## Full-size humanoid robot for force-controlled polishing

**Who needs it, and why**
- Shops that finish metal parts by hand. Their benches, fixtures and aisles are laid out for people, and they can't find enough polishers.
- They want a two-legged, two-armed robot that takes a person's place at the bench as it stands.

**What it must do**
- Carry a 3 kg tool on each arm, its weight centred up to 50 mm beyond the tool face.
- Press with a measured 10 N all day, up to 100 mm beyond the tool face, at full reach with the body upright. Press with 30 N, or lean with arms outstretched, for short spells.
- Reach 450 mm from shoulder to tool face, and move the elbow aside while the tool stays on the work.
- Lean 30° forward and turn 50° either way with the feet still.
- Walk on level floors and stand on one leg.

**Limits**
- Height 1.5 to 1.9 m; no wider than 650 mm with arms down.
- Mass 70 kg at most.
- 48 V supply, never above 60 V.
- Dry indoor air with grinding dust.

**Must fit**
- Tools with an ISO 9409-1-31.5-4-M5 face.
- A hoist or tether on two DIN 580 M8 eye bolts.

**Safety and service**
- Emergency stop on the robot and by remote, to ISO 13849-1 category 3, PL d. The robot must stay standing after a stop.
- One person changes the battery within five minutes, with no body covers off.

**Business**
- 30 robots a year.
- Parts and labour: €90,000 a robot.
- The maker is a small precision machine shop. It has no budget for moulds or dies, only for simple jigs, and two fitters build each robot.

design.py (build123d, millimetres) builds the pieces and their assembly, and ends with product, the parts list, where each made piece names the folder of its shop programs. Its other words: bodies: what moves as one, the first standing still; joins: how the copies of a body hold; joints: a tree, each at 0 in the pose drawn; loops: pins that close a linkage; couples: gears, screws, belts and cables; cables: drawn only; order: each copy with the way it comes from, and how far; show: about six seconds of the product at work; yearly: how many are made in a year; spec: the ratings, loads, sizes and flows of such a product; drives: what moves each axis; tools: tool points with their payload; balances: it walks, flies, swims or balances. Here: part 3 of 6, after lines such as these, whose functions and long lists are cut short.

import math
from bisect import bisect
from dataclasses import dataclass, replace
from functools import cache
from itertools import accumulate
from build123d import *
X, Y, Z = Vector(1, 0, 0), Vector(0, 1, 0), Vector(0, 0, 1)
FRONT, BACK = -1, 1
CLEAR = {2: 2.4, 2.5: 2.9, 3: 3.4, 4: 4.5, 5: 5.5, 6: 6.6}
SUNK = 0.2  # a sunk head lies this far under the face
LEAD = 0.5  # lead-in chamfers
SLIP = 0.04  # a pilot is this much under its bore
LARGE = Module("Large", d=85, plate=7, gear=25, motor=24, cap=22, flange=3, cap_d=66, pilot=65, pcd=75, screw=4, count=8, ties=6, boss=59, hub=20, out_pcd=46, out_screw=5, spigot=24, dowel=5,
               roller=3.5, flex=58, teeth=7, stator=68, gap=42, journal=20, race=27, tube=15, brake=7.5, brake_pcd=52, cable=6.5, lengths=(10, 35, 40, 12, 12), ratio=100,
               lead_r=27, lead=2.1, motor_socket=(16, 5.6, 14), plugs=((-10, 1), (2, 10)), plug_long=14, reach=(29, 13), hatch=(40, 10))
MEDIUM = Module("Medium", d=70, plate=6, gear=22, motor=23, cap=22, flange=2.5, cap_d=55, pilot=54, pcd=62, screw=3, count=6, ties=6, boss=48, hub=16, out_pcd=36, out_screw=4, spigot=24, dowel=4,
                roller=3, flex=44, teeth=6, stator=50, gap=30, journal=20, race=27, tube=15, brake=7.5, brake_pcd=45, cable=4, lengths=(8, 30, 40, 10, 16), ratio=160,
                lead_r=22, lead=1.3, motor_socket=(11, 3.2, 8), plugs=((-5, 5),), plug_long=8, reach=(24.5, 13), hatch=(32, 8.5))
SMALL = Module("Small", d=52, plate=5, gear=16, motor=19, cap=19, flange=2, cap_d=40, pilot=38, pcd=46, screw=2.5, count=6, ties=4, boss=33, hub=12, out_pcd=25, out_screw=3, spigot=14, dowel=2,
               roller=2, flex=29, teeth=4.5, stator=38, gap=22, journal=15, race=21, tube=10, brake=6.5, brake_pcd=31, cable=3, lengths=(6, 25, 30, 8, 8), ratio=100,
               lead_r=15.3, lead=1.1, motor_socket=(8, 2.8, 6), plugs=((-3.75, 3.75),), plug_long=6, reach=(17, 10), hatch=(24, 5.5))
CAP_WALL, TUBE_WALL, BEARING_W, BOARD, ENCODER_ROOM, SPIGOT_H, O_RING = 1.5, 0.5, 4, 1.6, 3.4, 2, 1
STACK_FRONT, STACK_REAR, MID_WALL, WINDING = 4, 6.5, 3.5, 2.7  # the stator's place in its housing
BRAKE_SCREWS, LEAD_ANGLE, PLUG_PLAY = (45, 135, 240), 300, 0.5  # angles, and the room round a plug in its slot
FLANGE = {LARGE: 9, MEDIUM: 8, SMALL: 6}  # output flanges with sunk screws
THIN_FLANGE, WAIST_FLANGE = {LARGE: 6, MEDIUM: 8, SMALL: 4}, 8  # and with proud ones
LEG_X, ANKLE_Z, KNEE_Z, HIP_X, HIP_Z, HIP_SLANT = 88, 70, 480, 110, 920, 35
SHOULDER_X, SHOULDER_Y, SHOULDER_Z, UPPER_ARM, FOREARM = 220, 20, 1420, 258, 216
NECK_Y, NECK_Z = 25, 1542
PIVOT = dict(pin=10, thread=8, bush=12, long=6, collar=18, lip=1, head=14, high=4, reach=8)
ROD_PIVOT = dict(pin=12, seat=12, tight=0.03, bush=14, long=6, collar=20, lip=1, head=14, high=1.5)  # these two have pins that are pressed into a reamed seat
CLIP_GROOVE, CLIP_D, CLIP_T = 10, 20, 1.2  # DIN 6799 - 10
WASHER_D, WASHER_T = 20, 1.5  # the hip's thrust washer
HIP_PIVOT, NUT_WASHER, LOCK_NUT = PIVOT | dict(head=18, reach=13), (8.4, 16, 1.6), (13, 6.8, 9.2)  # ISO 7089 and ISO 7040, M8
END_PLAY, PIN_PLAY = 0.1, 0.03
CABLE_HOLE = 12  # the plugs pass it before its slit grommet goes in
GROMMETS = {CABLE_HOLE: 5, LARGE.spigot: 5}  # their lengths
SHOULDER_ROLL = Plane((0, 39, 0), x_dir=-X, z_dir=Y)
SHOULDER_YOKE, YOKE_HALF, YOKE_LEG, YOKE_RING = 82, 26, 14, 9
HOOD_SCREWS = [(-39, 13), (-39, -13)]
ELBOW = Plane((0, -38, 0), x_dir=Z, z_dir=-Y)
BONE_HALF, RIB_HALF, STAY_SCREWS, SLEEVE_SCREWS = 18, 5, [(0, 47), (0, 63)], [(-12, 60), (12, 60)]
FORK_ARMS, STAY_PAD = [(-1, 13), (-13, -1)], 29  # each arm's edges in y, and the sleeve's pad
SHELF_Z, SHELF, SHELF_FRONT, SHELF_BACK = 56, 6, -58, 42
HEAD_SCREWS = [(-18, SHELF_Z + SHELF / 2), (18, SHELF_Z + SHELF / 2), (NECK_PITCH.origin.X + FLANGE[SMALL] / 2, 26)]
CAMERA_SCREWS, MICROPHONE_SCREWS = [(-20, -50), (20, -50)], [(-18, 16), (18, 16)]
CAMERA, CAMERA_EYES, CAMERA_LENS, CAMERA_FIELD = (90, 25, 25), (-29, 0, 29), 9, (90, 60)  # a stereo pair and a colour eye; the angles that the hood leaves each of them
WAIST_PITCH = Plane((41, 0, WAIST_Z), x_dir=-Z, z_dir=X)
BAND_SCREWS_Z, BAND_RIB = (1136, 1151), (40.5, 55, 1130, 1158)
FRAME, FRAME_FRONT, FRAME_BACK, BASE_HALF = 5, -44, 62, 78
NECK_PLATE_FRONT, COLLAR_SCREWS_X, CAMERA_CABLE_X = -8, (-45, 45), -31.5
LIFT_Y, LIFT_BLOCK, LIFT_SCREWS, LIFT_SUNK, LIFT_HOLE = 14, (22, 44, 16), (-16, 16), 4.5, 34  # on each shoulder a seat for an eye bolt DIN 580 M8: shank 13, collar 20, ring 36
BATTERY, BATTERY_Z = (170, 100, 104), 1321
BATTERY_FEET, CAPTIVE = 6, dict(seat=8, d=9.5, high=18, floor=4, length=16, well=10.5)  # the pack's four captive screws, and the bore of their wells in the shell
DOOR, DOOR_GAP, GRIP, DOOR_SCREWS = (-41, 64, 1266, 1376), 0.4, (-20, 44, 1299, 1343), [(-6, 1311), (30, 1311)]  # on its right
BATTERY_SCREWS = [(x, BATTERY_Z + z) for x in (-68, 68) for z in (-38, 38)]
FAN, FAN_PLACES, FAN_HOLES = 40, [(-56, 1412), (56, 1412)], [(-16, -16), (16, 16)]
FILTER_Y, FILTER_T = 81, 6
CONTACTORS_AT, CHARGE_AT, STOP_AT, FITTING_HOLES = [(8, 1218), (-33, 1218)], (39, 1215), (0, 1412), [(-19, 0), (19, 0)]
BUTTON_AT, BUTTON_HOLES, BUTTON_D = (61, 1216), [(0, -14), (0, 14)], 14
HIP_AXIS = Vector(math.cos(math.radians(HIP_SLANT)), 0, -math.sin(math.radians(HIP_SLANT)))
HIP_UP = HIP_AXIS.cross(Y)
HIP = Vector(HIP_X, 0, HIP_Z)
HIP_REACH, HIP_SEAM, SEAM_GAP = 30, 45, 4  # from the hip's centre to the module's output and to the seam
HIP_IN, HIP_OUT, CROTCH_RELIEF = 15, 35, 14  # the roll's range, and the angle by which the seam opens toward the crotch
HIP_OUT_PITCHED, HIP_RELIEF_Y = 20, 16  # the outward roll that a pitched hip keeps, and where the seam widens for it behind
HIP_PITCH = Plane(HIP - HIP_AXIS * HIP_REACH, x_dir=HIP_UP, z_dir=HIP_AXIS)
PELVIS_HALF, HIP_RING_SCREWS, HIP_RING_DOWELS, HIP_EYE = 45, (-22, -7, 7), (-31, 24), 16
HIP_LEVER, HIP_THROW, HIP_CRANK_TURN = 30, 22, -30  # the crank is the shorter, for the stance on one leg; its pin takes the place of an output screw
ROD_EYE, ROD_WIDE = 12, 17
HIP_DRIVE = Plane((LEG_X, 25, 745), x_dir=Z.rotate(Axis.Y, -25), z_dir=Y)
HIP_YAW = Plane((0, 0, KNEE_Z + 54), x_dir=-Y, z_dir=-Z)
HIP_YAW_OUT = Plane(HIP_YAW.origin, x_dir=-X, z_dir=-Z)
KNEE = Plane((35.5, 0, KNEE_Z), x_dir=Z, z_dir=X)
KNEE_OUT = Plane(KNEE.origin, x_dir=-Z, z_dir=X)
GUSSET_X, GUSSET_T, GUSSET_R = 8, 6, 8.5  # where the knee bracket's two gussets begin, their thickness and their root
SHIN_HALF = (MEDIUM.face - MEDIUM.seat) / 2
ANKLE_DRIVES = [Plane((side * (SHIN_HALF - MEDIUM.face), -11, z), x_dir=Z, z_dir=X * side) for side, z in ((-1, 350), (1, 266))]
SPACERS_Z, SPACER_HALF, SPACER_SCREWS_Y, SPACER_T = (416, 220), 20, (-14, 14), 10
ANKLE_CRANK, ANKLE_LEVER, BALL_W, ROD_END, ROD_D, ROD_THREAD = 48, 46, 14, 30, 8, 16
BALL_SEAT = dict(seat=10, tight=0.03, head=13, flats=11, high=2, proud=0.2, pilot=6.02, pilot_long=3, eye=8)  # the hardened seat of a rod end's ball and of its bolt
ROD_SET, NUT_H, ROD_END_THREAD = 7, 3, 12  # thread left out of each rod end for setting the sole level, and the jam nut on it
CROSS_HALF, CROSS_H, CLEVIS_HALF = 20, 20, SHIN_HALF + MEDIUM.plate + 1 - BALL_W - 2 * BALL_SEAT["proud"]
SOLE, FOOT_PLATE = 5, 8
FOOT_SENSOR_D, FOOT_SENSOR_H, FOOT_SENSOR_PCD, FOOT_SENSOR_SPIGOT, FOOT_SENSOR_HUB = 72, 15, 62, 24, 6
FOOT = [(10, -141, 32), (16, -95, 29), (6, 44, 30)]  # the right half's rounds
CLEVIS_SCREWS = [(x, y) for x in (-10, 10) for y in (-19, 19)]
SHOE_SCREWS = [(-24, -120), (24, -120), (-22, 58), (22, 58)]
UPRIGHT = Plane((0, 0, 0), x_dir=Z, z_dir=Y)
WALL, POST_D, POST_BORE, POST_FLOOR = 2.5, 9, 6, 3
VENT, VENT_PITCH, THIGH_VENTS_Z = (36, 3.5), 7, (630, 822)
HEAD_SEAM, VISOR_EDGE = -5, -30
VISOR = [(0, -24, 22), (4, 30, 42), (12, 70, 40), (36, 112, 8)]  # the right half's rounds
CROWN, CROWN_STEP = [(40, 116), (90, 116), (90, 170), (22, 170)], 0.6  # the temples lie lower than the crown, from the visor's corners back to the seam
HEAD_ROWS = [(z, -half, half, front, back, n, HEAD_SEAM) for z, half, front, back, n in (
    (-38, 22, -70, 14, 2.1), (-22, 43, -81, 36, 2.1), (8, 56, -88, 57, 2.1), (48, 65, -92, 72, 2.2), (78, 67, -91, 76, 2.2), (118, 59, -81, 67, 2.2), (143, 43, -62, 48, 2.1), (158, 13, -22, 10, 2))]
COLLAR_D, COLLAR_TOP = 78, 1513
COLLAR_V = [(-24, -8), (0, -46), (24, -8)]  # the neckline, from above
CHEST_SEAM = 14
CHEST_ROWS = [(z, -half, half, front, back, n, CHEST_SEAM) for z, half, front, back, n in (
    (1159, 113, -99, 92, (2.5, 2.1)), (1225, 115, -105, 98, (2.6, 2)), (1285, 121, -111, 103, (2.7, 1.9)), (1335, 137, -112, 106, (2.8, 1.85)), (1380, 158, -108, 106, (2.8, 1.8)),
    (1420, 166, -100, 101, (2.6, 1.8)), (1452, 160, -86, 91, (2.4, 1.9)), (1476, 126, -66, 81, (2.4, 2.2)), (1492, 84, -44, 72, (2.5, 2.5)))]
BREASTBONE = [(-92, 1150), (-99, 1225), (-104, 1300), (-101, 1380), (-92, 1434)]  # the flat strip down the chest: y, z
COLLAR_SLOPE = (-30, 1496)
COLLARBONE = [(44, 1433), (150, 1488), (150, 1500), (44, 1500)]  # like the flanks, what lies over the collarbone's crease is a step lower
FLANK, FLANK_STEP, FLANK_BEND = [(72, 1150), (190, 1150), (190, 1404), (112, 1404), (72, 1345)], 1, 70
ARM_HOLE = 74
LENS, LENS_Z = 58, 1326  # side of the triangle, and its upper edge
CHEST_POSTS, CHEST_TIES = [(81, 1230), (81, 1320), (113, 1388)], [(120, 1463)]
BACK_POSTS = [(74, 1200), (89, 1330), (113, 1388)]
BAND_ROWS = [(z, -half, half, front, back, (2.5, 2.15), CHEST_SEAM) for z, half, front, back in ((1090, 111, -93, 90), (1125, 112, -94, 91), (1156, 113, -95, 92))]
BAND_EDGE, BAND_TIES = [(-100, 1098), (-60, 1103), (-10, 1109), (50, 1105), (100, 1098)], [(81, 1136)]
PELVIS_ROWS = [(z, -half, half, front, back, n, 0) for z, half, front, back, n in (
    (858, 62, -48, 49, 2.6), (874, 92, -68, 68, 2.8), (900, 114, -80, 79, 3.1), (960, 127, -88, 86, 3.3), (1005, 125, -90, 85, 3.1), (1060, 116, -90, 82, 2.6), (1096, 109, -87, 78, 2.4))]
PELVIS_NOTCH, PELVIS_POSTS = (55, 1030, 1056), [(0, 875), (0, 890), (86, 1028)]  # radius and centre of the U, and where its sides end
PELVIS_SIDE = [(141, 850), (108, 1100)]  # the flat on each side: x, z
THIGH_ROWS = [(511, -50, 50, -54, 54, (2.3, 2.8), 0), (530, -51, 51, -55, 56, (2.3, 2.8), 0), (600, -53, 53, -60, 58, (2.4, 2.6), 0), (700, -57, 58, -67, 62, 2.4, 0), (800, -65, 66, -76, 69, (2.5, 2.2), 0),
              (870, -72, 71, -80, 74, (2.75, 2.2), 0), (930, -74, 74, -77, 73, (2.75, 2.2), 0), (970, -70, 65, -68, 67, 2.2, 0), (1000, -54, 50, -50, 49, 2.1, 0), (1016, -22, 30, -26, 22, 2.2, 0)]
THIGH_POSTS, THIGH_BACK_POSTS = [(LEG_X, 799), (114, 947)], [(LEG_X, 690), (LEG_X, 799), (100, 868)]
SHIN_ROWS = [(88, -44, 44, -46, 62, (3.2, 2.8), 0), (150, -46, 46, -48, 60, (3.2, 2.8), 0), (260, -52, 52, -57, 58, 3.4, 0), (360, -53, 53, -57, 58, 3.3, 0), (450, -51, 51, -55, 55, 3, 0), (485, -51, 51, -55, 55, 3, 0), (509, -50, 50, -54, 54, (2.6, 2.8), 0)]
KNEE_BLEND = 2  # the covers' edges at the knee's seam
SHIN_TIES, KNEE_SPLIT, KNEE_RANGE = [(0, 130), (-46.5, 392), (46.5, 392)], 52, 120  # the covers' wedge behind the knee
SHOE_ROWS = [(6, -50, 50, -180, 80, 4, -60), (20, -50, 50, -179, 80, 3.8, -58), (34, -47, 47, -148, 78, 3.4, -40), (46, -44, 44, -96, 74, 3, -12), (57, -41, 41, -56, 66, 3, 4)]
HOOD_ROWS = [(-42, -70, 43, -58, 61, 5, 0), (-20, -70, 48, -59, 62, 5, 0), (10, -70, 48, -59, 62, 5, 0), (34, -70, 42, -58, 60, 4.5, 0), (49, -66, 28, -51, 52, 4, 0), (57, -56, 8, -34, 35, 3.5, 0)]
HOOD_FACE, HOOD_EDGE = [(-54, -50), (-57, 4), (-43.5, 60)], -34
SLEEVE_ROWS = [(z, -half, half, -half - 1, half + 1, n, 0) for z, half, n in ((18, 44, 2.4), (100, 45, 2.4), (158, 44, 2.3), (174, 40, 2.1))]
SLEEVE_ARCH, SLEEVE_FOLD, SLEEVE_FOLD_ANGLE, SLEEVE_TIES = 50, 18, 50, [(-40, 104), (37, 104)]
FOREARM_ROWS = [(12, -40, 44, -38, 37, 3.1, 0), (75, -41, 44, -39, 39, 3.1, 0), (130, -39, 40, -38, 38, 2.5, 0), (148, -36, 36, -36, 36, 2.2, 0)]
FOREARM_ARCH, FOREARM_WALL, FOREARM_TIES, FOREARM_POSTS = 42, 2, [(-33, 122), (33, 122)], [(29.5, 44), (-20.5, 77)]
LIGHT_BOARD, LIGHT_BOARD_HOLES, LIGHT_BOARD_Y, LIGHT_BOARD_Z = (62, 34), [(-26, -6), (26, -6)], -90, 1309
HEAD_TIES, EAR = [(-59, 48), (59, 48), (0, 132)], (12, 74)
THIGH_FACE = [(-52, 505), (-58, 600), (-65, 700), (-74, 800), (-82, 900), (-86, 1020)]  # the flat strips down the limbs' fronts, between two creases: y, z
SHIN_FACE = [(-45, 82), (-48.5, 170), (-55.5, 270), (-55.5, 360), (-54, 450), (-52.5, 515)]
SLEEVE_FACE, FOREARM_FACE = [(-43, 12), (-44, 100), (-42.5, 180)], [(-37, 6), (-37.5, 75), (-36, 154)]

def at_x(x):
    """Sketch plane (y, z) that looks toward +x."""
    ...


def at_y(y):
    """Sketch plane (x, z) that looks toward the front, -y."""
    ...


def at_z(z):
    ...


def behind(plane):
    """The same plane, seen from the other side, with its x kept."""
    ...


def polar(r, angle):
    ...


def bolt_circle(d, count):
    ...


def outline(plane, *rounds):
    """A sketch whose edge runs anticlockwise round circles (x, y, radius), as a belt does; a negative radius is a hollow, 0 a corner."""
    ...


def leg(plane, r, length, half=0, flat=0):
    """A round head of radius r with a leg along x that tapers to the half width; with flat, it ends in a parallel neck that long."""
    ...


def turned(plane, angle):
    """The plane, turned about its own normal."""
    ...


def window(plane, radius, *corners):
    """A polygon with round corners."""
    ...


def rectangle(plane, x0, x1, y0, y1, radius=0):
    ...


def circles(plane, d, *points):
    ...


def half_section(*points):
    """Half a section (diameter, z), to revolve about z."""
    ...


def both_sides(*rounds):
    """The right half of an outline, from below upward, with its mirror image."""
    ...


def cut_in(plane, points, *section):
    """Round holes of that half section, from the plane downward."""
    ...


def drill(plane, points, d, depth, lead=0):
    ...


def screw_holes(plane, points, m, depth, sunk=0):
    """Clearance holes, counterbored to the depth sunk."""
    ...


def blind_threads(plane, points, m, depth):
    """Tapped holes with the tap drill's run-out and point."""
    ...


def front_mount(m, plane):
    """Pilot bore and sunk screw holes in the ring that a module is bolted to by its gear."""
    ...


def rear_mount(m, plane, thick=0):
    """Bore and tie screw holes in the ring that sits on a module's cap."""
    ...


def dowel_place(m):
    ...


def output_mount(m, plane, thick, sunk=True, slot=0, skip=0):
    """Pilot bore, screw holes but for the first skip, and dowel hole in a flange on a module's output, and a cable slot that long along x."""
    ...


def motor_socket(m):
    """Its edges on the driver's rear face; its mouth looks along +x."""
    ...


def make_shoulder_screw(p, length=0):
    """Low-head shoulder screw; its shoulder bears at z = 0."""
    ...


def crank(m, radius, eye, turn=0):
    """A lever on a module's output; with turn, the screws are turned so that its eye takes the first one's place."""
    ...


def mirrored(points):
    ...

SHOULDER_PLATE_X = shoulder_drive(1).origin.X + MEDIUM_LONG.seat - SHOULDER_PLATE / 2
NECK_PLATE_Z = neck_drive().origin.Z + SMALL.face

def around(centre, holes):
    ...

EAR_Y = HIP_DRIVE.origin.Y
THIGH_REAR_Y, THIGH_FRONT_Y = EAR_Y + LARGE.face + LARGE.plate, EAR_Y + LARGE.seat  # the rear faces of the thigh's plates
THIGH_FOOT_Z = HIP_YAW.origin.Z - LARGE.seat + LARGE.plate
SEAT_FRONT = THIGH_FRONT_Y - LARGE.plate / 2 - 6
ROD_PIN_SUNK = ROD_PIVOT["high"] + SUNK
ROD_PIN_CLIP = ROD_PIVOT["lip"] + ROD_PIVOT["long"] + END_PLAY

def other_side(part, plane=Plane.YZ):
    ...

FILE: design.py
def rod_pin_section():
    """Head, pressed seat, journal and the clip's groove; the face of its crank lies at z = 0."""
    p = ROD_PIVOT
    seat, journal, under, groove, tip = p["seat"] + p["tight"], p["pin"] - PIN_PLAY, ROD_PIN_SUNK - FLANGE[LARGE], ROD_PIN_CLIP + CLIP_T + 0.05, ROD_PIN_CLIP + CLIP_T + 2.5
    return [(0, under - p["high"]), (p["head"], under - p["high"]), (p["head"], under), (seat, under), (seat, 0), (journal, 0), (journal, ROD_PIN_CLIP),
            (CLIP_GROOVE, ROD_PIN_CLIP), (CLIP_GROOVE, groove), (journal, groove), (journal, tip - LEAD), (journal - 2 * LEAD, tip), (0, tip)]


def make_rod_pin():
    with BuildPart() as part:
        revolve(half_section(*rod_pin_section()), Axis.Z)
    return part.part


HIP_ROD = math.hypot(HIP_X + HIP_LEVER - LEG_X - HIP_THROW, HIP_Z - HIP_DRIVE.origin.Z)


def make_hip_rod():
    p, blend = ROD_PIVOT, 20
    near, side = 17, ROD_WIDE / 2 + blend
    with BuildPart() as part:
        extrude(outline(Plane.XY, (0, 0, ROD_EYE), (near, -side, -blend), (HIP_ROD - near, -side, -blend), (HIP_ROD, 0, ROD_EYE), (HIP_ROD - near, side, -blend), (near, side, -blend)), p["long"])
        drill(behind(Plane.XY), [(0, 0), (HIP_ROD, 0)], p["bush"], p["long"], LEAD)
    return part.part


def make_knee_bracket():
    """From the yaw module's output to the ring that holds the knee module; two gussets fill the corner on either side of that module."""
    m, r, under, plane = LARGE, LARGE.disc - 0.5, HIP_YAW.origin.Z - THIN_FLANGE[LARGE], at_x(GUSSET_X)
    with BuildPart() as part:
        extrude(rectangle(plane, -r, r, KNEE_Z + 30, under), KNEE.origin.X + m.face - GUSSET_X)
        extrude(circles(plane, m.d + 2, (0, KNEE_Z)), m.d, mode=Mode.SUBTRACT)
        extrude(rectangle(plane, GUSSET_T - r, r - GUSSET_T, KNEE_Z, under, GUSSET_R), m.d, mode=Mode.SUBTRACT)
        extrude(leg(KNEE.offset(m.face), m.ring, HIP_YAW.origin.Z - KNEE_Z, r, 19), m.plate)
        extrude(leg(turned(HIP_YAW_OUT, 180), r, KNEE.origin.X - 1), THIN_FLANGE[m])
        output_mount(m, HIP_YAW_OUT, THIN_FLANGE[m], sunk=False, slot=r + 6)
        drill(behind(HIP_YAW_OUT), [(x, -y) for x, y in dowel_place(m)], m.dowel, THIN_FLANGE[m] + GUSSET_R)
        front_mount(m, KNEE)
    return part.part


SPACER_HOLES = [(y, z) for y in SPACER_SCREWS_Y for z in SPACERS_Z]
SHIN_TOP, SHIN_WIDE, KNEE_NECK = SPACERS_Z[0] + 10, SPACER_HALF + 2, 28


def shin_plate(side, *top):
    """From the corners at the top spacer past both ankle modules to the ankle's eye."""
    m, plane, (upper, lower) = MEDIUM, at_x(side * SHIN_HALF), [(d.origin.Y, d.origin.Z, MEDIUM.d / 2) for d in ANKLE_DRIVES]
    thick, between = side * m.plate, (upper[1] + lower[1]) / 2
    extrude(outline(plane, (0, ANKLE_Z, 12), (SPACER_SCREWS_Y[1], SPACERS_Z[1], SPACER_HALF - SPACER_SCREWS_Y[1]), (lower[0] + 39, lower[1] - 31, -13), lower, (upper[0] + 37, between, -14), upper, *top, upper, lower), thick)
    extrude(outline(plane, (-1.5, 110, 7), (-8, 190, 17)), thick, mode=Mode.SUBTRACT)
    hole, lip = CABLE_HOLE, m.plate - GROMMETS[CABLE_HOLE]
    cut_in(Plane((side * (SHIN_HALF + m.plate), upper[0], between), z_dir=X * side), [(0, 0)], (hole + 1.5, 0), (hole + 1.5, -lip), (hole, -lip), (hole, -m.plate))
    drill(Plane((side * SHIN_HALF, 0, ANKLE_Z), z_dir=X * -side), [(0, 0)], PIVOT["bush"], m.plate, LEAD)
    for drive in ANKLE_DRIVES:
        (front_mount if drive.z_dir.X * side > 0 else rear_mount)(m, drive)


def make_shin_main_plate():
    """The shin's main plate, stepped out to the knee's output."""
    m, thick, low = LARGE, FLANGE[LARGE] - 1, SPACERS_Z[0] - 12
    outside = at_x(KNEE.origin.X + thick)
    with BuildPart() as part:
        shin_plate(1, (KNEE_NECK, low, 0), (KNEE_NECK, SHIN_TOP, 0), (-KNEE_NECK, SHIN_TOP, 0), (-KNEE_NECK - 10, low, -10))
        extrude(rectangle(outside, -KNEE_NECK, KNEE_NECK, low, SHIN_TOP), SHIN_HALF - outside.origin.X)
        extrude(leg(KNEE_OUT, m.disc - 0.5, KNEE_Z - low, KNEE_NECK), thick)
        output_mount(m, KNEE_OUT, thick, slot=KNEE_Z - low + 5)
        for y, z in SPACER_HOLES:
            screw_holes(outside, [(y, z)], 4, outside.origin.X - SHIN_HALF, outside.origin.X - SHIN_HALF - MEDIUM.plate)
    return part.part


def make_shin_side_plate():
    with BuildPart() as part:
        shin_plate(-1, (SHIN_WIDE + 9, 382, -12), (SHIN_WIDE, SHIN_TOP, 0), (-SHIN_WIDE, SHIN_TOP, 0))
        screw_holes(at_x(-SHIN_HALF), SPACER_HOLES, 4, MEDIUM.plate)
    return part.part


def make_shin_spacer():
    with BuildPart() as part:
        extrude(rectangle(at_z(-SPACER_T / 2), -SHIN_HALF, SHIN_HALF, -SPACER_HALF, SPACER_HALF, 1), SPACER_T)
        extrude(rectangle(at_z(-SPACER_T / 2), -17, 17, -8, 8, 5), SPACER_T, mode=Mode.SUBTRACT)
        for side in (1, -1):
            blind_threads(Plane((side * SHIN_HALF, 0, 0), x_dir=Y, z_dir=X * side), [(y, 0) for y in SPACER_SCREWS_Y], 4, 11.5)
            blind_threads(Plane((0, side * SPACER_HALF, 0), z_dir=Y * side), [(0, 0)], 3, 6.5)
    return part.part


def make_ankle_crank():
    with BuildPart() as part:
        crank(MEDIUM, ANKLE_CRANK, BALL_SEAT["eye"])
        drill(at_z(FLANGE[MEDIUM]), [(ANKLE_CRANK, 0)], BALL_SEAT["seat"], FLANGE[MEDIUM], 0.3)
    return part.part


def ball_seat_section():
    """The ball bears at z = 0; under it lie the pilot for the bolt's shank, and the thread."""
    b, edge = BALL_SEAT, 0.2
    seat, under = b["seat"] + b["tight"], -FLANGE[MEDIUM] - b["proud"]
    return [(b["pilot"], 0), (seat - 2 * edge, 0), (seat, -edge), (seat, under), (b["head"], under), (b["head"], under - b["high"]), (6, under - b["high"]), (6, -b["pilot_long"]), (b["pilot"], -b["pilot_long"])]


def make_ball_seat():
    """Pressed into a crank or the clevis from the far side; a spanner holds its flats while the bolt clamps the ball to it."""
    b = BALL_SEAT
    with BuildPart() as part:
        revolve(half_section(*ball_seat_section()), Axis.Z)
        extrude(rectangle(Plane.XY, -b["head"], b["head"], -b["flats"] / 2, b["flats"] / 2), -2 * FLANGE[MEDIUM], mode=Mode.INTERSECT)
    return part.part


def make_ankle_cross():
    """Takes the four shoulder screws of the ankle's two axes."""
    p, half, arm = PIVOT, SHIN_HALF - PIVOT["lip"], CROSS_H / 2
    with BuildPart() as part:
        with BuildSketch(at_z(-arm)) as sketch:
            Rectangle(2 * half, CROSS_H)
            Rectangle(CROSS_H, 2 * CROSS_HALF)
            fillet([v for v in sketch.vertices() if abs(v.X) < arm + 1 and abs(v.Y) < arm + 1], 5.5)
        extrude(amount=CROSS_H)
        for face in (X * half, X * -half, Y * CROSS_HALF, Y * -CROSS_HALF):
            blind_threads(Plane(face, z_dir=face), [(0, 0)], p["thread"], p["reach"] + 2)
    return part.part


CLEVIS_FOOT = SOLE + FOOT_PLATE + FOOT_SENSOR_H - ANKLE_Z


def make_ankle_clevis():
    """Stands on the foot's sensor: two lugs for the roll axis, two ears for the rods. Its origin is the ankle's centre."""
    p, plane = PIVOT, at_x(-CLEVIS_HALF)
    inside, outside, top, gap = CROSS_HALF + p["lip"], CROSS_HALF + p["lip"] + p["long"], 11, CLEVIS_HALF - FLANGE[MEDIUM]
    with BuildPart() as part:
        extrude(outline(plane, (-outside, CLEVIS_FOOT, 0), (outside, CLEVIS_FOOT, 0), (outside + 20, -34, -20), (ANKLE_LEVER, 0, BALL_SEAT["eye"]), (outside, top, 0), (-outside, top, 0)), 2 * CLEVIS_HALF)
        extrude(rectangle(plane, -inside, inside, -24, top + 10, 6), 2 * CLEVIS_HALF, mode=Mode.SUBTRACT)
        extrude(rectangle(at_y(outside), -gap, gap, CLEVIS_FOOT - 1, top + 1), outside - ANKLE_LEVER - 10, mode=Mode.SUBTRACT)
        drill(at_y(-outside), [(0, 0)], p["bush"], 2 * outside)
        drill(at_x(CLEVIS_HALF), [(ANKLE_LEVER, 0)], BALL_SEAT["seat"], 2 * CLEVIS_HALF)
        blind_threads(behind(at_z(CLEVIS_FOOT)), CLEVIS_SCREWS, 5, 11)
    return part.part


def make_foot_sensor():
    """Six-axis sensor. Its rim stands on z = 0, with a spigot; its hub, above the groove, is bolted to the clevis from below; its socket looks forward."""
    d, high, spigot = FOOT_SENSOR_D, FOOT_SENSOR_H, FOOT_SENSOR_SPIGOT - SLIP
    with BuildPart() as part:
        revolve(half_section((0, -SPIGOT_H), (spigot - 0.6, -SPIGOT_H), (spigot, 0.3 - SPIGOT_H), (spigot, 0), (d, 0), (d, high - 3), (d - 6, high - 3), (d - 6, high - 2), (d - 4, high - 2), (d - 4, high), (0, high)), Axis.Z)
        extrude(circles(at_y(2 - d / 2), 8, (0, FOOT_SENSOR_HUB)), 6)
        screw_holes(behind(Plane.XY), CLEVIS_SCREWS, 5, high, high - FOOT_SENSOR_HUB)
        drill(behind(Plane.XY), bolt_circle(FOOT_SENSOR_PCD, 6), 5, 11)
    return part.part


def make_foot_plate():
    """Solid from the ankle to the ball of the foot, and pocketed from above at the toes."""
    top = at_z(SOLE + FOOT_PLATE)
    with BuildPart() as part:
        extrude(outline(top, *both_sides(*FOOT)), -FOOT_PLATE)
        extrude(rectangle(top, -28, 28, -160, -130, 10), -5, mode=Mode.SUBTRACT)
        drill(top, [(0, 0)], FOOT_SENSOR_SPIGOT, FOOT_PLATE, LEAD)
        screw_holes(behind(at_z(SOLE)), bolt_circle(FOOT_SENSOR_PCD, 6), 5, FOOT_PLATE, 5 + SUNK)
        drill(top, SHOE_SCREWS, 3, FOOT_PLATE)
    return part.part


def make_sole():
    with BuildPart() as part:
        extrude(outline(Plane.XY, *both_sides(*[(x, y, r + 4) for x, y, r in FOOT])), SOLE)
    return part.part


def rod_length(drive):
    """Between the shoulders of an ankle rod."""
    return drive.origin.Z - ANKLE_Z - 2 * (ROD_END + ROD_SET)


def ankle_rod(length):
    """M6 at both ends, with a relief at each shoulder."""
    end = [(0, -ROD_THREAD), (4.6, -ROD_THREAD), (6, 0.7 - ROD_THREAD), (6, -2), (4.6, -2), (4.6, 0), (ROD_D, 0)]
    with BuildPart() as part:
        revolve(half_section(*end, *[(d, length - z) for d, z in end[::-1]]), Axis.Z)
    return part.part


def make_long_ankle_rod():
    return ankle_rod(rod_length(ANKLE_DRIVES[0]))


def make_short_ankle_rod():
    return ankle_rod(rod_length(ANKLE_DRIVES[1]))


def make_rod_end():
    """Housing of a high-misalignment rod end: the eye's axis is x, the shank points down."""
    with BuildPart() as part:
        extrude(circles(at_x(-3), 17), 6)
        revolve(half_section((0, -7.5), (5.5, -7.5), (5.5, -11), (10, -16), (10, -ROD_END), (0, -ROD_END)), Axis.Z)
        Sphere(6.38, mode=Mode.SUBTRACT)
        drill(behind(at_z(-ROD_END)), [(0, 0)], 6, ROD_END_THREAD)
    return part.part


def make_rod_end_ball():
    with BuildPart() as part:
        Sphere(6.35, rotation=(0, 90, 0))
        extrude(circles(at_x(-BALL_W / 2), 8.2), BALL_W)
        drill(at_x(BALL_W / 2), [(0, 0)], 6.05, BALL_W)
    return part.part


HIP_PIN = EAR_Y + FLANGE[LARGE] - THIGH_FRONT_Y + LARGE.plate + WASHER_T + END_PLAY


def make_hip_pin():
    """Its shoulder lies in both ears over their whole thickness; the nut clamps its washer to the shoulder's end."""
    return make_shoulder_screw(HIP_PIVOT, HIP_PIN)

# ---------------------------------------------------------------- Lofted shells

def section(x, y0, y1, z0, z1, n, mid, side):
    """The outline across X at x: y0 to y1 wide at height mid, z0 to z1 high. n: 2 an ellipse, 3 full, 6 nearly square; (above, below) if they differ."""
    y, half, edges = (y0 + y1) / 2, (y1 - y0) / 2, []
    for high, power in zip((z1 - mid, z0 - mid), n):
        turns = [k * math.pi / 400 for k in range(401)]
        rise = [abs(math.sin(t)) ** (2 / power) if 0 < k < 400 else 0 for k, t in enumerate(turns)]
        fine = [(y + half * math.copysign(abs(math.cos(t)) ** (2 / power), math.cos(t)), mid + high * r) for t, r in zip(turns, rise)]
        run = [0, *accumulate(map(math.dist, fine, fine[1:]))]
        spots = [(bisect(run, s := run[-1] * k / 12) - 1, s) for k in range(1, 12)]
        points = [fine[0], *([a + (b - a) * (s - run[i]) / (run[i + 1] - run[i]) for a, b in zip(fine[i], fine[i + 1])] for i, s in spots), fine[-1]]
        ways = [Vector(0, 0, sense * high).normalized() * (run[-1] / 12) for sense in (1, -1)]
        edges.append(Edge.make_spline([Vector(x, *p) for p in points], ways, parameters=list(range(13)), scale=False))
    return Wire([edges[side < 0], Edge.make_line((x, y0, mid), (x, y1, mid))] if side else edges)


def even(rows):
    """Rows at even steps, on curves that pass through the given ones and never overshoot them: a loft through uneven sections bulges."""
    flat = [(*r[:5], *(r[5] if isinstance(r[5], tuple) else (r[5], r[5])), r[6]) for r in rows]
    steps = [math.hypot(b[0] - a[0], max(abs(v - u) for u, v in zip(a[1:5], b[1:5]))) for a, b in zip(flat, flat[1:])]
    rates = [[(v - u) / h for u, v in zip(a, b)] for a, b, h in zip(flat, flat[1:], steps)]
    slopes = [rates[0], *([2 * p * q / (p + q) if p * q > 0 else 0 for p, q in zip(a, b)] for a, b in zip(rates, rates[1:])), rates[-1]]
    out, count = [], min(max(round(sum(steps) / 20), 12), 28)
    for i in range(count):
        s, k = i * sum(steps) / (count - 1), 0
        while k < len(steps) - 1 and s > steps[k]:
            s, k = s - steps[k], k + 1
        t, h = s / steps[k], steps[k]
        r = [(1 + 2 * t) * (1 - t) ** 2 * a + t * (1 - t) ** 2 * h * p + t * t * (3 - 2 * t) * b + t * t * (t - 1) * h * q for a, b, p, q in zip(flat[k], flat[k + 1], slopes[k], slopes[k + 1])]
        out.append((*r[:5], (r[5], r[6]), r[7]))
    return out


def body(rows, side=0, wall=0, closed=False):
    """A smooth upright solid through the rows; side 1 or -1 gives its back or front half. With wall: the room inside, which runs past the seam and the ends, unless the top is closed."""
    if wall:
        near = [(rows[max(k - 1, 0)], rows[min(k + 1, len(rows) - 1)]) for k in range(len(rows))]
        rows = [(r[0], *(r[i] + wall * math.hypot(1, (b[i] - a[i]) / (b[0] - a[0])) * (1 if i % 2 else -1) for i in range(1, 5)), *r[5:]) for r, (a, b) in zip(rows, near)]
        rows = [(rows[0][0] - 1, *rows[0][1:]), *rows[1:-1], (rows[-1][0] + (-wall if closed else 1), *rows[-1][1:])]
    return Solid.make_loft([UPRIGHT * section(*r[:6], r[6] - side * bool(wall), side) for r in even(rows)])


def outward(side, y):
    """Sketch plane (x, side * -z) at y that looks out through the half on that side."""
    return at_y(y) if side < 0 else behind(at_y(y))


def seen(side, points):
    return [(x, -side * z) for x, z in points]


def half_shell(rows, side, posts=(), ties=(), inserts=0, wall=WALL, closed=False, trim=None, rib=None, blend=None):
    """The back (1) or front (-1) half of a shell. posts: (y, places) of screw wells that stand on the frame; ties: places where it is screwed to the other half;
    inserts: the side that has the ties' inserts; trim(wall): a solid that facets the outside; rib: x0, x1, z0, z1 of a block round the posts; blend: the height of an end whose outer edge is rounded."""
    seam, depth = outward(side, rows[0][6]), 150
    with BuildPart() as room:
        add(body(rows, side, wall, closed))
        if trim:
            add(trim(wall), mode=Mode.INTERSECT)
        for y, points in posts:
            extrude(circles(outward(side, y), POST_D, *seen(side, points)), depth, mode=Mode.SUBTRACT)
            if rib:
                extrude(rectangle(outward(side, y), *rib[:2], *sorted(-side * z for z in rib[2:])), depth, mode=Mode.SUBTRACT)
        if ties:
            extrude(circles(seam.offset(-2), POST_D, *seen(side, ties)), depth, mode=Mode.SUBTRACT)
    with BuildPart() as part:
        add(body(rows, side))
        if trim:
            add(trim(0), mode=Mode.INTERSECT)
        if blend:
            fillet([e for e in part.edges().filter_by_position(Axis.Z, blend - 0.01, blend + 0.01) if abs(e.center().Y - rows[0][6]) > 1], KNEE_BLEND)
        add(room.part, mode=Mode.SUBTRACT)
        wells = [(outward(side, y), points) for y, points in posts] + [(seam, ties)] * (bool(ties) and side != inserts)
        for plane, points in wells:
            cut_in(plane.offset(depth), seen(side, points), (POST_BORE, 0), (POST_BORE, POST_FLOOR - depth), (CLEAR[3], POST_FLOOR - depth), (CLEAR[3], -depth - 1))
        if ties and side == inserts:
            cut_in(behind(seam), seen(-side, ties), (4, 1), (4, -4), (3.4, -4), (3.4, -7))
    return part.part


def profile(*corners, radius=0):
    """A side view (y, z), as a solid right across the robot."""
    return Solid.extrude(window(at_x(-250), radius, *corners).face(), X * 500)


def flat_front(line):
    """What trims a shell to a flat strip along that line (y, z)."""
    def trim(wall):
        points = [(y + wall, z) for y, z in line]
        with BuildSketch(at_x(-250)) as sketch:
            with BuildLine():
                Spline(*points)
                Polyline(points[-1], (150, line[-1][1]), (150, line[0][1]), points[0])
            make_face()
        return Solid.extrude(sketch.sketch.face(), X * 500)
    return trim


# Each half's posts: the y at which they stand on the frame, and their places (x, z)
HEAD_POSTS = {FRONT: [], BACK: [(SHELF_BACK, HEAD_SCREWS)]}
TRUNK_POSTS = {FRONT: [(FRAME_FRONT - FRAME, mirrored(CHEST_POSTS))], BACK: [(FRAME_BACK + FRAME, mirrored(BACK_POSTS))]}
BAND_POSTS = {FRONT: [], BACK: [(LARGE.disc - 0.5, [(WAIST_PITCH.origin.X + FLANGE[LARGE] / 2, z) for z in BAND_SCREWS_Z])]}
HIP_POSTS = {side: [(side * (PELVIS_HALF + LARGE.plate), mirrored(PELVIS_POSTS))] for side in (FRONT, BACK)}
LEG_POSTS = {FRONT: [(THIGH_FRONT_Y - LARGE.plate, THIGH_POSTS), (SEAT_FRONT, [(LEG_X, THIGH_FOOT_Z - LARGE.plate / 2)])], BACK: [(THIGH_REAR_Y, THIGH_BACK_POSTS)]}
SHIN_POSTS = {FRONT: [(-SPACER_HALF, [(0, z) for z in SPACERS_Z])], BACK: [(SPACER_HALF, [(0, SPACERS_Z[1])])]}
SLEEVE_POSTS = {FRONT: [], BACK: [(ELBOW.origin.Y - MEDIUM.seat + MEDIUM.plate, SLEEVE_SCREWS)]}
FOREARM_PADS = {FRONT: [], BACK: [(y, [p]) for y, p in zip((FORK_ARMS[0][1], STAY_PAD), FOREARM_POSTS)]}


@cache
def head_half(side, ties=True):
    with BuildPart() as part:
        add(half_shell(HEAD_ROWS, side, HEAD_POSTS[side], HEAD_TIES * ties, FRONT, closed=True))
        with BuildSketch(at_z(-46)):
            with Locations((0, -9)):
                SlotOverall(150, COLLAR_D + 4, rotation=90)
        with BuildSketch(at_z(6)):
            SlotOverall(95, COLLAR_D + 4, rotation=90)
        loft(mode=Mode.SUBTRACT)  # room for the neck as the head nods
    return part.part


def visor_room():
    return Solid.extrude(outline(at_y(VISOR_EDGE), *both_sides(*VISOR)).face(), Y * -100)


def make_visor():
    with BuildPart() as part:
        add(head_half(FRONT, ties=False))
        add(visor_room(), mode=Mode.INTERSECT)
    return part.part


def funnel(wall, depth=32):
    """What the camera's eyes see, from its front onward, grown by the wall."""
    plane, z = at_y(CAMERA_SCREWS[0][1] - CAMERA[1] / 2), SHELF_Z + SHELF + CAMERA[2] / 2
    with BuildPart() as part:
        halves = [[edge + CAMERA_LENS / 2 + 1 + wall / math.cos(a) + way * math.tan(a) for edge, a in zip((CAMERA_EYES[-1], 0), [math.radians(f / 2) for f in CAMERA_FIELD])] for way in (0, depth)]
        loft([rectangle(plane.offset(way), -x, x, z - high, z + high, 2 + wall) for way, (x, high) in zip((0, depth), halves)])
    return part.part


def make_camera_hood():
    """One black funnel from the camera's front to the visor: it keeps stray light and the head's inside out of the view"""
    with BuildPart() as part:
        add(funnel(2))
        add(body(HEAD_ROWS, FRONT, WALL + 1.2, True), mode=Mode.INTERSECT)
        add(funnel(0), mode=Mode.SUBTRACT)
    return part.part


def make_head_front():
    with BuildPart() as temples:
        for s in (1, -1):
            extrude(window(at_y(HEAD_SEAM + 1), 0, *[(s * x, z) for x, z in CROWN[::s]]), 100)
        add(body(HEAD_ROWS, FRONT, CROWN_STEP), mode=Mode.SUBTRACT)
    with BuildPart() as part:
        add(head_half(FRONT))
        add(visor_room(), mode=Mode.SUBTRACT)
        add(temples.part, mode=Mode.SUBTRACT)
    return part.part


def make_head_back():
    with BuildPart() as part:
        add(head_half(BACK))
        drill(at_x(80), [(EAR[0], EAR[1] + z) for z in (-4, 0, 4)], 2, 160)  # microphone ports
    return part.part


def make_neck_collar():
    """Its origin is the neck's axis on the neck plate; its point lies a little under the chest's neckline."""
    base, sunk = NECK_PLATE_Z + SMALL.plate, 2
    high = COLLAR_TOP - base
    with BuildPart() as part:
        extrude(window(Plane.XY, 0, *[(x, y + 1.5 - NECK_Y) for x, y in COLLAR_V]), CHEST_ROWS[-1][0] - sunk - base)
        add(Pos(0, -NECK_Y, -base) * breastbone(sunk), mode=Mode.INTERSECT)
        extrude(outline(Plane.XY, *[(x, 0, 6) for x in COLLAR_SCREWS_X]), POST_FLOOR)
        extrude(circles(Plane.XY, COLLAR_D), high)
        drill(at_z(high), [(0, 0)], COLLAR_D - 4, high)
        screw_holes(at_z(POST_FLOOR), [(x, 0) for x in COLLAR_SCREWS_X], 3, POST_FLOOR)
    return part.part


def breastbone(wall):
    """All that lies behind the flat strip down the chest and the slope under the neck."""
    line = [(y + wall, z) for y, z in BREASTBONE]
    top = (COLLAR_SLOPE[0] + 1.5 * wall, COLLAR_SLOPE[1])
    with BuildSketch(at_x(-250)) as sketch:
        with BuildLine():
            Spline(*line)
            Polyline(line[-1], top, (150, top[1]), (150, line[0][1]), line[0])
        make_face()
    return Solid.extrude(sketch.sketch.face(), X * 500)


def door_room(gap=0):
    """Where the battery comes out, in the right flank"""
    y0, y1, z0, z1 = DOOR
    return Solid.extrude(rectangle(at_x(-BATTERY[0] / 2), y0 + gap, y1 - gap, z0 + gap, z1 - gap, 2 - gap).face(), X * -100)


def chest_openings():
    """For the neck, both shoulders, the lifting threads and the battery."""
    extrude(circles(at_z(NECK_PLATE_Z + 8), COLLAR_D + 4, (0, NECK_Y)), 40, mode=Mode.SUBTRACT)
    for s in (1, -1):
        extrude(circles(at_x(s * 125), ARM_HOLE, (SHOULDER_Y, SHOULDER_Z)), s * 60, mode=Mode.SUBTRACT)
        extrude(circles(at_z(NECK_PLATE_Z + 10), LIFT_HOLE, (s * SHOULDER_PLATE_X, LIFT_Y)), 40, mode=Mode.SUBTRACT)
    add(door_room(), mode=Mode.SUBTRACT)


def make_battery_cover():
    """The piece of the flank that is screwed to the pack's end; the hand hooks behind the lip of its pocket and pulls the pack out"""
    end, (y0, y1, z0, z1), deep, mouth = at_x(-BATTERY[0] / 2), GRIP, 26, 26
    with BuildPart() as room:
        add(body(CHEST_ROWS, wall=WALL, closed=True))
        extrude(rectangle(end, y0 - WALL, y1 + WALL, z0 - WALL, z1 + WALL, 6 + WALL), -100, mode=Mode.SUBTRACT)
    with BuildPart() as part:
        add(body(CHEST_ROWS))
        add(door_room(DOOR_GAP), mode=Mode.INTERSECT)
        add(room.part, mode=Mode.SUBTRACT)
        extrude(rectangle(end.offset(-POST_FLOOR), *GRIP, 6), -deep, mode=Mode.SUBTRACT)
        extrude(rectangle(end.offset(-POST_FLOOR), y0, y1, z0, z0 + mouth, 6), -100, mode=Mode.SUBTRACT)
        screw_holes(end, DOOR_SCREWS, 3, POST_FLOOR)
    return part.part


def lens_room(gap=0):
    half = LENS / 2 - 1.7 * gap
    return Solid.extrude(window(at_y(LIGHT_BOARD_Y - 8), 3 - gap, (-half, LENS_Z - gap), (0, LENS_Z - gap - half * math.sqrt(3)), (half, LENS_Z - gap)).face(), Y * -20)


LIGHT_SCREWS = around((0, LIGHT_BOARD_Z), LIGHT_BOARD_HOLES)


def make_chest_front():
    with BuildPart() as flanks:
        for s in (1, -1):
            extrude(window(at_y(CHEST_SEAM - 22), 0, *[(s * x, z) for x, z in FLANK[::s]]), 140)
        fillet([e for e in flanks.edges().filter_by(Axis.Y) if 1300 < e.center().Z and abs(e.center().X) < 150], FLANK_BEND)
        for s in (1, -1):
            extrude(window(at_y(CHEST_SEAM - 22), 0, *[(s * x, z) for x, z in COLLARBONE[::s]]), 140)
        add(body(CHEST_ROWS, FRONT, FLANK_STEP), mode=Mode.SUBTRACT)
    with BuildPart() as part:
        add(half_shell(CHEST_ROWS, FRONT, TRUNK_POSTS[FRONT], mirrored(CHEST_TIES), BACK, wall=WALL + 0.5, closed=True, trim=breastbone))
        add(flanks.part, mode=Mode.SUBTRACT)
        chest_openings()
        extrude(window(at_z(NECK_PLATE_Z + 8), 0, *COLLAR_V), 40, mode=Mode.SUBTRACT)
        add(lens_room(), mode=Mode.SUBTRACT)
        extrude(circles(at_y(LIGHT_BOARD_Y - BOARD), 7.5, *LIGHT_SCREWS), 10.5)  # posts of the light board
        cut_in(behind(at_y(LIGHT_BOARD_Y - BOARD)), seen(1, LIGHT_SCREWS), (4, 1), (4, -4), (3.4, -4), (3.4, -7))
    return part.part


def make_chest_lens():
    with BuildPart() as part:
        add(lens_room(0.05))
        add(breastbone(-0.5), mode=Mode.INTERSECT)
        add(breastbone(WALL), mode=Mode.SUBTRACT)
    return part.part


def make_chest_back():
    """With openings for both buttons, the charging socket and the air, a well that leads the key to each of the battery's screws, and a duct over each fan that holds its filter"""
    plane, duct, wells, half = at_y(130), at_y(FILTER_Y - 6), at_y(FRAME_BACK + FRAME + CAPTIVE["high"] - 5), FAN / 2 + 0.5
    with BuildPart() as ducts:
        for x, z in FAN_PLACES:
            extrude(rectangle(duct, x - half - 2, x + half + 2, z - half - 2, z + half + 2, 5), -40)
            extrude(rectangle(duct, x - half, x + half, z - half, z + half, 3), -40, mode=Mode.SUBTRACT)
        extrude(circles(wells, CAPTIVE["well"] + 4, *BATTERY_SCREWS), -40)
        add(body(CHEST_ROWS, BACK, 1), mode=Mode.INTERSECT)
    with BuildPart() as part:
        add(half_shell(CHEST_ROWS, BACK, TRUNK_POSTS[BACK], mirrored(CHEST_TIES), BACK, closed=True))
        chest_openings()
        extrude(circles(plane, 32, STOP_AT), 55, mode=Mode.SUBTRACT)
        extrude(circles(plane, 21, CHARGE_AT), 55, mode=Mode.SUBTRACT)
        extrude(circles(plane, BUTTON_D + 2, BUTTON_AT), 55, mode=Mode.SUBTRACT)
        with BuildSketch(plane):
            with Locations(*[(x, z + k * VENT_PITCH) for x, z in FAN_PLACES for k in range(-2, 3)], *[(x, 1172 + k * VENT_PITCH) for x in (-42, 0, 42) for k in range(3)]):
                SlotOverall(*VENT)
        extrude(amount=55, mode=Mode.SUBTRACT)
        add(ducts.part)
        extrude(circles(wells, CAPTIVE["well"], *BATTERY_SCREWS), -50, mode=Mode.SUBTRACT)
    return part.part


def band_half(side):
    with BuildPart() as part:
        add(half_shell(BAND_ROWS, side, BAND_POSTS[side], mirrored(BAND_TIES), BACK, rib=BAND_RIB))
        with BuildSketch(at_x(-150)):
            with BuildLine():
                Spline(*BAND_EDGE)
                Polyline(BAND_EDGE[-1], (BAND_EDGE[-1][0], 1070), (BAND_EDGE[0][0], 1070), BAND_EDGE[0])
            make_face()
        extrude(amount=300, dir=X, mode=Mode.SUBTRACT)
    return part.part


def make_band_front():
    return band_half(FRONT)


def make_band_back():
    return band_half(BACK)


def hip_seam(s, gap):
    """The slanted plane between pelvis and thigh; it looks toward the pelvis."""
    origin = HIP - HIP_AXIS * (HIP_SEAM + gap)
    return Plane((s * origin.X, 0, origin.Z), x_dir=(s * HIP_UP.X, 0, HIP_UP.Z), z_dir=(-s * HIP_AXIS.X, 0, -HIP_AXIS.Z))


def rolled(plane, angle):
    """A plane of the pelvis, as the left thigh sees it when it has rolled out by that angle."""
    return Plane(Pos(HIP) * Rot(0, angle, 0) * Pos(-HIP) * plane.location)


def flat_sides(wall):
    return Solid.extrude(window(at_y(120), 0, *both_sides(*[(x - wall, z) for x, z in PELVIS_SIDE])).face(), Y * -240)


def pelvis_half(side):
    (r, centre, rim), top, plane = PELVIS_NOTCH, PELVIS_ROWS[-1], at_y(120)
    notch = [(0, centre, r), (r + 10, rim - 8, -10)] if side < 0 else [(0, 1150, 90)]
    with BuildPart() as part:
        add(half_shell(PELVIS_ROWS, side, HIP_POSTS[side], trim=flat_sides))
        for s in (1, -1):
            split(bisect_by=hip_seam(s, SEAM_GAP / 2), keep=Keep.TOP)
        extrude(outline(plane, *both_sides(*notch, (top[2] + 4, top[0] + 4, 0), (top[2] + 4, 1260, 0))), 240, mode=Mode.SUBTRACT)
    return part.part


def make_pelvis_front():
    return pelvis_half(FRONT)


def make_pelvis_back():
    return pelvis_half(BACK)


def knee_wedge(angle, hub=0):
    """What lies behind the knee between the level seam and a ray from its axis, at that angle above the level."""
    y, z = polar(200, angle)
    near = (0, KNEE_Z + 2 * hub) if hub else (0, KNEE_Z - 1)
    with BuildPart() as part:
        add(profile(*[(0, KNEE_Z), (y, KNEE_Z + z), (200, near[1]), *[near] * bool(hub)][::1 if hub else -1]))
        if hub:
            extrude(circles(at_x(-260), 2 * hub, (0, KNEE_Z)), 520, mode=Mode.SUBTRACT)
    return part.part


@cache
def thigh_half(side):
    rows = [(z, x0 + LEG_X, x1 + LEG_X, *rest) for z, x0, x1, *rest in THIGH_ROWS]
    with BuildPart() as part:
        add(half_shell(rows, side, LEG_POSTS[side], closed=True, trim=side == FRONT and flat_front(THIGH_FACE), blend=side == FRONT and rows[0][0]))
        split(bisect_by=hip_seam(1, -SEAM_GAP / 2), keep=Keep.BOTTOM)
        split(bisect_by=rolled(hip_seam(1, -SEAM_GAP / 2), -CROTCH_RELIEF), keep=Keep.BOTTOM)
        extrude(circles(rolled(HIP_PITCH, HIP_OUT), LARGE.d + 3), -100, mode=Mode.SUBTRACT)  # for the hip's module as the leg swings out
        if side > 0:
            extrude(rectangle(rolled(hip_seam(1, -SEAM_GAP - 1), HIP_OUT_PITCHED), -150, 150, HIP_RELIEF_Y, 150), 60, mode=Mode.SUBTRACT)  # for the pelvis's back plate
            with BuildSketch(at_y(90)):  # vents under and over the roll module
                with Locations(*[(LEG_X, z + k * VENT_PITCH) for z in THIGH_VENTS_Z for k in range(4)]):
                    SlotOverall(*VENT)
            extrude(amount=50, mode=Mode.SUBTRACT)
            add(knee_wedge(KNEE_SPLIT + 1), mode=Mode.SUBTRACT)
            add(profile((0, KNEE_Z), (60, KNEE_Z), (60, rows[0][0] + 40), (0, rows[0][0])), mode=Mode.SUBTRACT)  # for the shin's plate
    return part.part


def make_left_thigh_front():
    return thigh_half(FRONT)


def make_left_thigh_back():
    return thigh_half(BACK)


def make_right_thigh_front():
    return other_side(thigh_half(FRONT))


def make_right_thigh_back():
    return other_side(thigh_half(BACK))


def make_shin_front():
    return half_shell(SHIN_ROWS, FRONT, SHIN_POSTS[FRONT], SHIN_TIES, FRONT, trim=flat_front(SHIN_FACE), blend=SHIN_ROWS[-1][0])


def make_shin_back():
    with BuildPart() as part:
        add(half_shell(SHIN_ROWS, BACK, SHIN_POSTS[BACK], SHIN_TIES, FRONT, WALL + 1))
        add(knee_wedge(KNEE_SPLIT - KNEE_RANGE - 1, SHIN_ROWS[-1][0] - KNEE_Z - 0.5), mode=Mode.SUBTRACT)
        add(profile((8, 80), (70, 80), (70, 99), (26, 99), (8, SHIN_ROWS[0][0] - 1)), mode=Mode.SUBTRACT)  # for the rods' lower ends
    return part.part


def make_shoe():
    """The foot's shell"""
    plane = at_z(SOLE + FOOT_PLATE)
    with BuildPart() as room:
        add(body(SHOE_ROWS, wall=WALL))
        extrude(circles(plane, POST_D, *SHOE_SCREWS), 60, mode=Mode.SUBTRACT)
    with BuildPart() as part:
        add(body(SHOE_ROWS))
        add(room.part, mode=Mode.SUBTRACT)
        screw_holes(plane.offset(60), SHOE_SCREWS, 3, 61, 60 - POST_FLOOR)
    return part.part


def hood_face(wall):
    return profile(*[(y + wall, z) for y, z in HOOD_FACE][::-1], (80, HOOD_FACE[0][1]), (80, HOOD_FACE[-1][1]))


@cache
def make_left_shoulder_hood():
    """Open toward the chest and below; the yoke's leg swings in its slit."""
    y0, y1 = SHOULDER_ROLL.origin.Y - 1.5, SHOULDER_ROLL.origin.Y + YOKE_LEG + 1.5
    pad = outward(1, SHOULDER_ROLL.origin.Y - 1)
    with BuildPart() as room:
        add(body(HOOD_ROWS, wall=WALL, closed=True))
        add(hood_face(WALL), mode=Mode.INTERSECT)
        extrude(circles(pad, POST_D, *seen(1, HOOD_SCREWS)), 30, mode=Mode.SUBTRACT)
    with BuildPart() as part:
        add(body(HOOD_ROWS))
        add(hood_face(0), mode=Mode.INTERSECT)
        add(room.part, mode=Mode.SUBTRACT)
        extrude(window(at_z(-60), 0, (-90, -70), (HOOD_EDGE, -70), (HOOD_EDGE, 8), (HOOD_EDGE - 11, y0 - 8), (HOOD_EDGE - 11, 70), (-90, 70)), 130, mode=Mode.SUBTRACT)
        extrude(window(at_y(y1), 0, (-YOKE_HALF - 4, -60), (70, -60), (70, 70), (20, 70), (-YOKE_HALF - 4, 11)), y1 - y0, mode=Mode.SUBTRACT)
        extrude(rectangle(at_x(20), 2, y0 + 1, -60, -10, 4), 50, mode=Mode.SUBTRACT)
        screw_holes(pad.offset(30), seen(1, HOOD_SCREWS), 3, 31, 30 - POST_FLOOR)
    return part.part


def make_right_shoulder_hood():
    return other_side(make_left_shoulder_hood())


@cache
def sleeve_half(side):
    """Half of the left upper arm's sleeve, arched over the elbow and cut back where the forearm folds."""
    folded = turned(at_y(60), 180 - SLEEVE_FOLD_ANGLE)
    with BuildPart() as part:
        add(half_shell(SLEEVE_ROWS, side, SLEEVE_POSTS[side], SLEEVE_TIES, FRONT, trim=side == FRONT and flat_front(SLEEVE_FACE)))
        extrude(circles(at_y(60), 2 * SLEEVE_ARCH), 120, mode=Mode.SUBTRACT)
        extrude(rectangle(folded, 0, 120, -SLEEVE_FOLD, 40), 120, mode=Mode.SUBTRACT)
    return part.part


def make_left_sleeve_front():
    return sleeve_half(FRONT)


def make_left_sleeve_back():
    return sleeve_half(BACK)


def make_right_sleeve_front():
    return other_side(sleeve_half(FRONT))


def make_right_sleeve_back():
    return other_side(sleeve_half(BACK))


def forearm_sleeve(side):
    with BuildPart() as part:
        add(half_shell(FOREARM_ROWS, side, FOREARM_PADS[side], FOREARM_TIES, FRONT, FOREARM_WALL, trim=side == FRONT and flat_front(FOREARM_FACE)))
        extrude(circles(at_y(60), 2 * FOREARM_ARCH, (1.5, -2)), 120, mode=Mode.SUBTRACT)
    return part.part


def make_forearm_sleeve_front():
    return forearm_sleeve(FRONT)


def make_forearm_sleeve_back():
    return forearm_sleeve(BACK)


# ---------------------------------------------------------------- Where each copy sits, what holds it, and when it goes in

places, bodies, joins, joints, loops, couples, drives, cables, tools = {}, {"pelvis": []}, [], [], [], [], [], [], []
openings, sockets = [], []  # of the modules: the step that shuts it, its name, place, body and seat; the mouth of each socket in use, and the way across it
HERE = Location()


def spot(at, *point):
    return (at * Pos(*point)).position


def way(at, *direction):
    return spot(at, *direction) - at.position


def numbers(v):
    return [round(c, 4) for c in v]


def copy(piece, at, body):
    """Places a copy of a piece on a body, and gives its name."""
    places.setdefault(piece, []).append(at)
    bodies.setdefault(body, []).append(name := f"{piece}-{len(places[piece])}")
    return name


def put(names, direction=None, travel=0):
    step = {"put": names if isinstance(names, list) else [names]}
    return step | {"from": numbers(direction.normalized()), "travel": travel} if direction else step


def group(name, steps, direction, travel):
    """Steps that are done aside, and the step that puts the whole in."""
    return [{"group": name, "steps": steps}, put("@" + name, direction, travel)]


def screws(m, length, at, points, body):
    """Socket screws, class 12.9, whose heads bear on the xy plane of at. All threads in metal frames and pivots take medium thread locker."""
    return put([copy(f"Screw M{m}x{length}", at * Pos(*p), body) for p in points], way(at, 0, 0, 1), length + 12)


def hinge(name, on, moves, at, axis, low=None, high=None):
    joints.append({"name": name, "type": "hinge", "on": on, "moves": moves, "at": numbers(at), "axis": numbers(axis)} | ({"range": [low, high]} if high is not None else {}))


def front_screws(m, at, body):
    return screws(m.screw, m.lengths[0], at * Pos(0, 0, -1 - m.screw - SUNK), bolt_circle(m.pcd, m.count), body)


def tie_screws(m, at, body, ring=0):
    return screws(m.screw, m.lengths[1 + bool(ring)], at * Pos(0, 0, m.seat - ring) * Rot(180, 0, 0), bolt_circle(m.pcd, m.ties), body)


def output_screws(m, at, body, sunk=True, skip=0):
    return screws(m.out_screw, m.lengths[3 if sunk else 4], at * Pos(0, 0, FLANGE[m] - m.out_screw - SUNK if sunk else THIN_FLANGE[m]), bolt_circle(m.out_pcd, 6)[skip:], body)


def opening(name, at, body, seat, join, direction, travel, mouth=None):
    """The step that shuts an opening; shut_openings() fills it in once the cables are laid. A blank sits at the mouth, if that lies elsewhere."""
    openings.append((step := put([], direction, travel), name, {"seal": at, "blank": mouth or at}, body, seat, join))
    return step


def shut_openings():
    """A seal where a cable passes, a blank where none does; a single cord in a large module has a narrower seal."""
    runs = [[Vector(p) for _, p, _ in c["through"]] for c in cables]
    runs = [[run[0], run[-1], *[(a + b) / 2 for a, b in zip(run, run[1:])]] for run in runs]
    for step, name, at, body, seat, join in openings:
        middle = at["seal"].position
        cords = sum(any((p - middle).length < 7 for p in run) for run in runs)
        name, kind = {"Large port": "Sensor port", "Large bore": "Medium bore"}.get(name, name) if cords == 1 else name, "seal" if cords else "blank"
        step["put"].append(rubber := copy(f"{name} {kind}", at[kind], body))
        joins.append([rubber, seat, join])


def motor_leads(m, at, body):
    """The three phases, from the winding past brake and driver to their plug; the thermistor's pair lies with them"""
    (_, mouth, edge, _), (wide, high, _) = motor_socket(m), m.motor_socket
    for k, angle in enumerate((240, 0, 120)):
        x, y = (a + b for a, b in zip(polar(m.lead_r, LEAD_ANGLE), polar(0.58 * m.lead, angle)))
        cable(m.lead, *on(body, at, (x, y, m.wall + STACK_REAR - WINDING), (x, y, m.deck - high / 2), (mouth, edge + (k + 0.5) * wide / 4, m.deck - high / 2)), finish="white plastic")
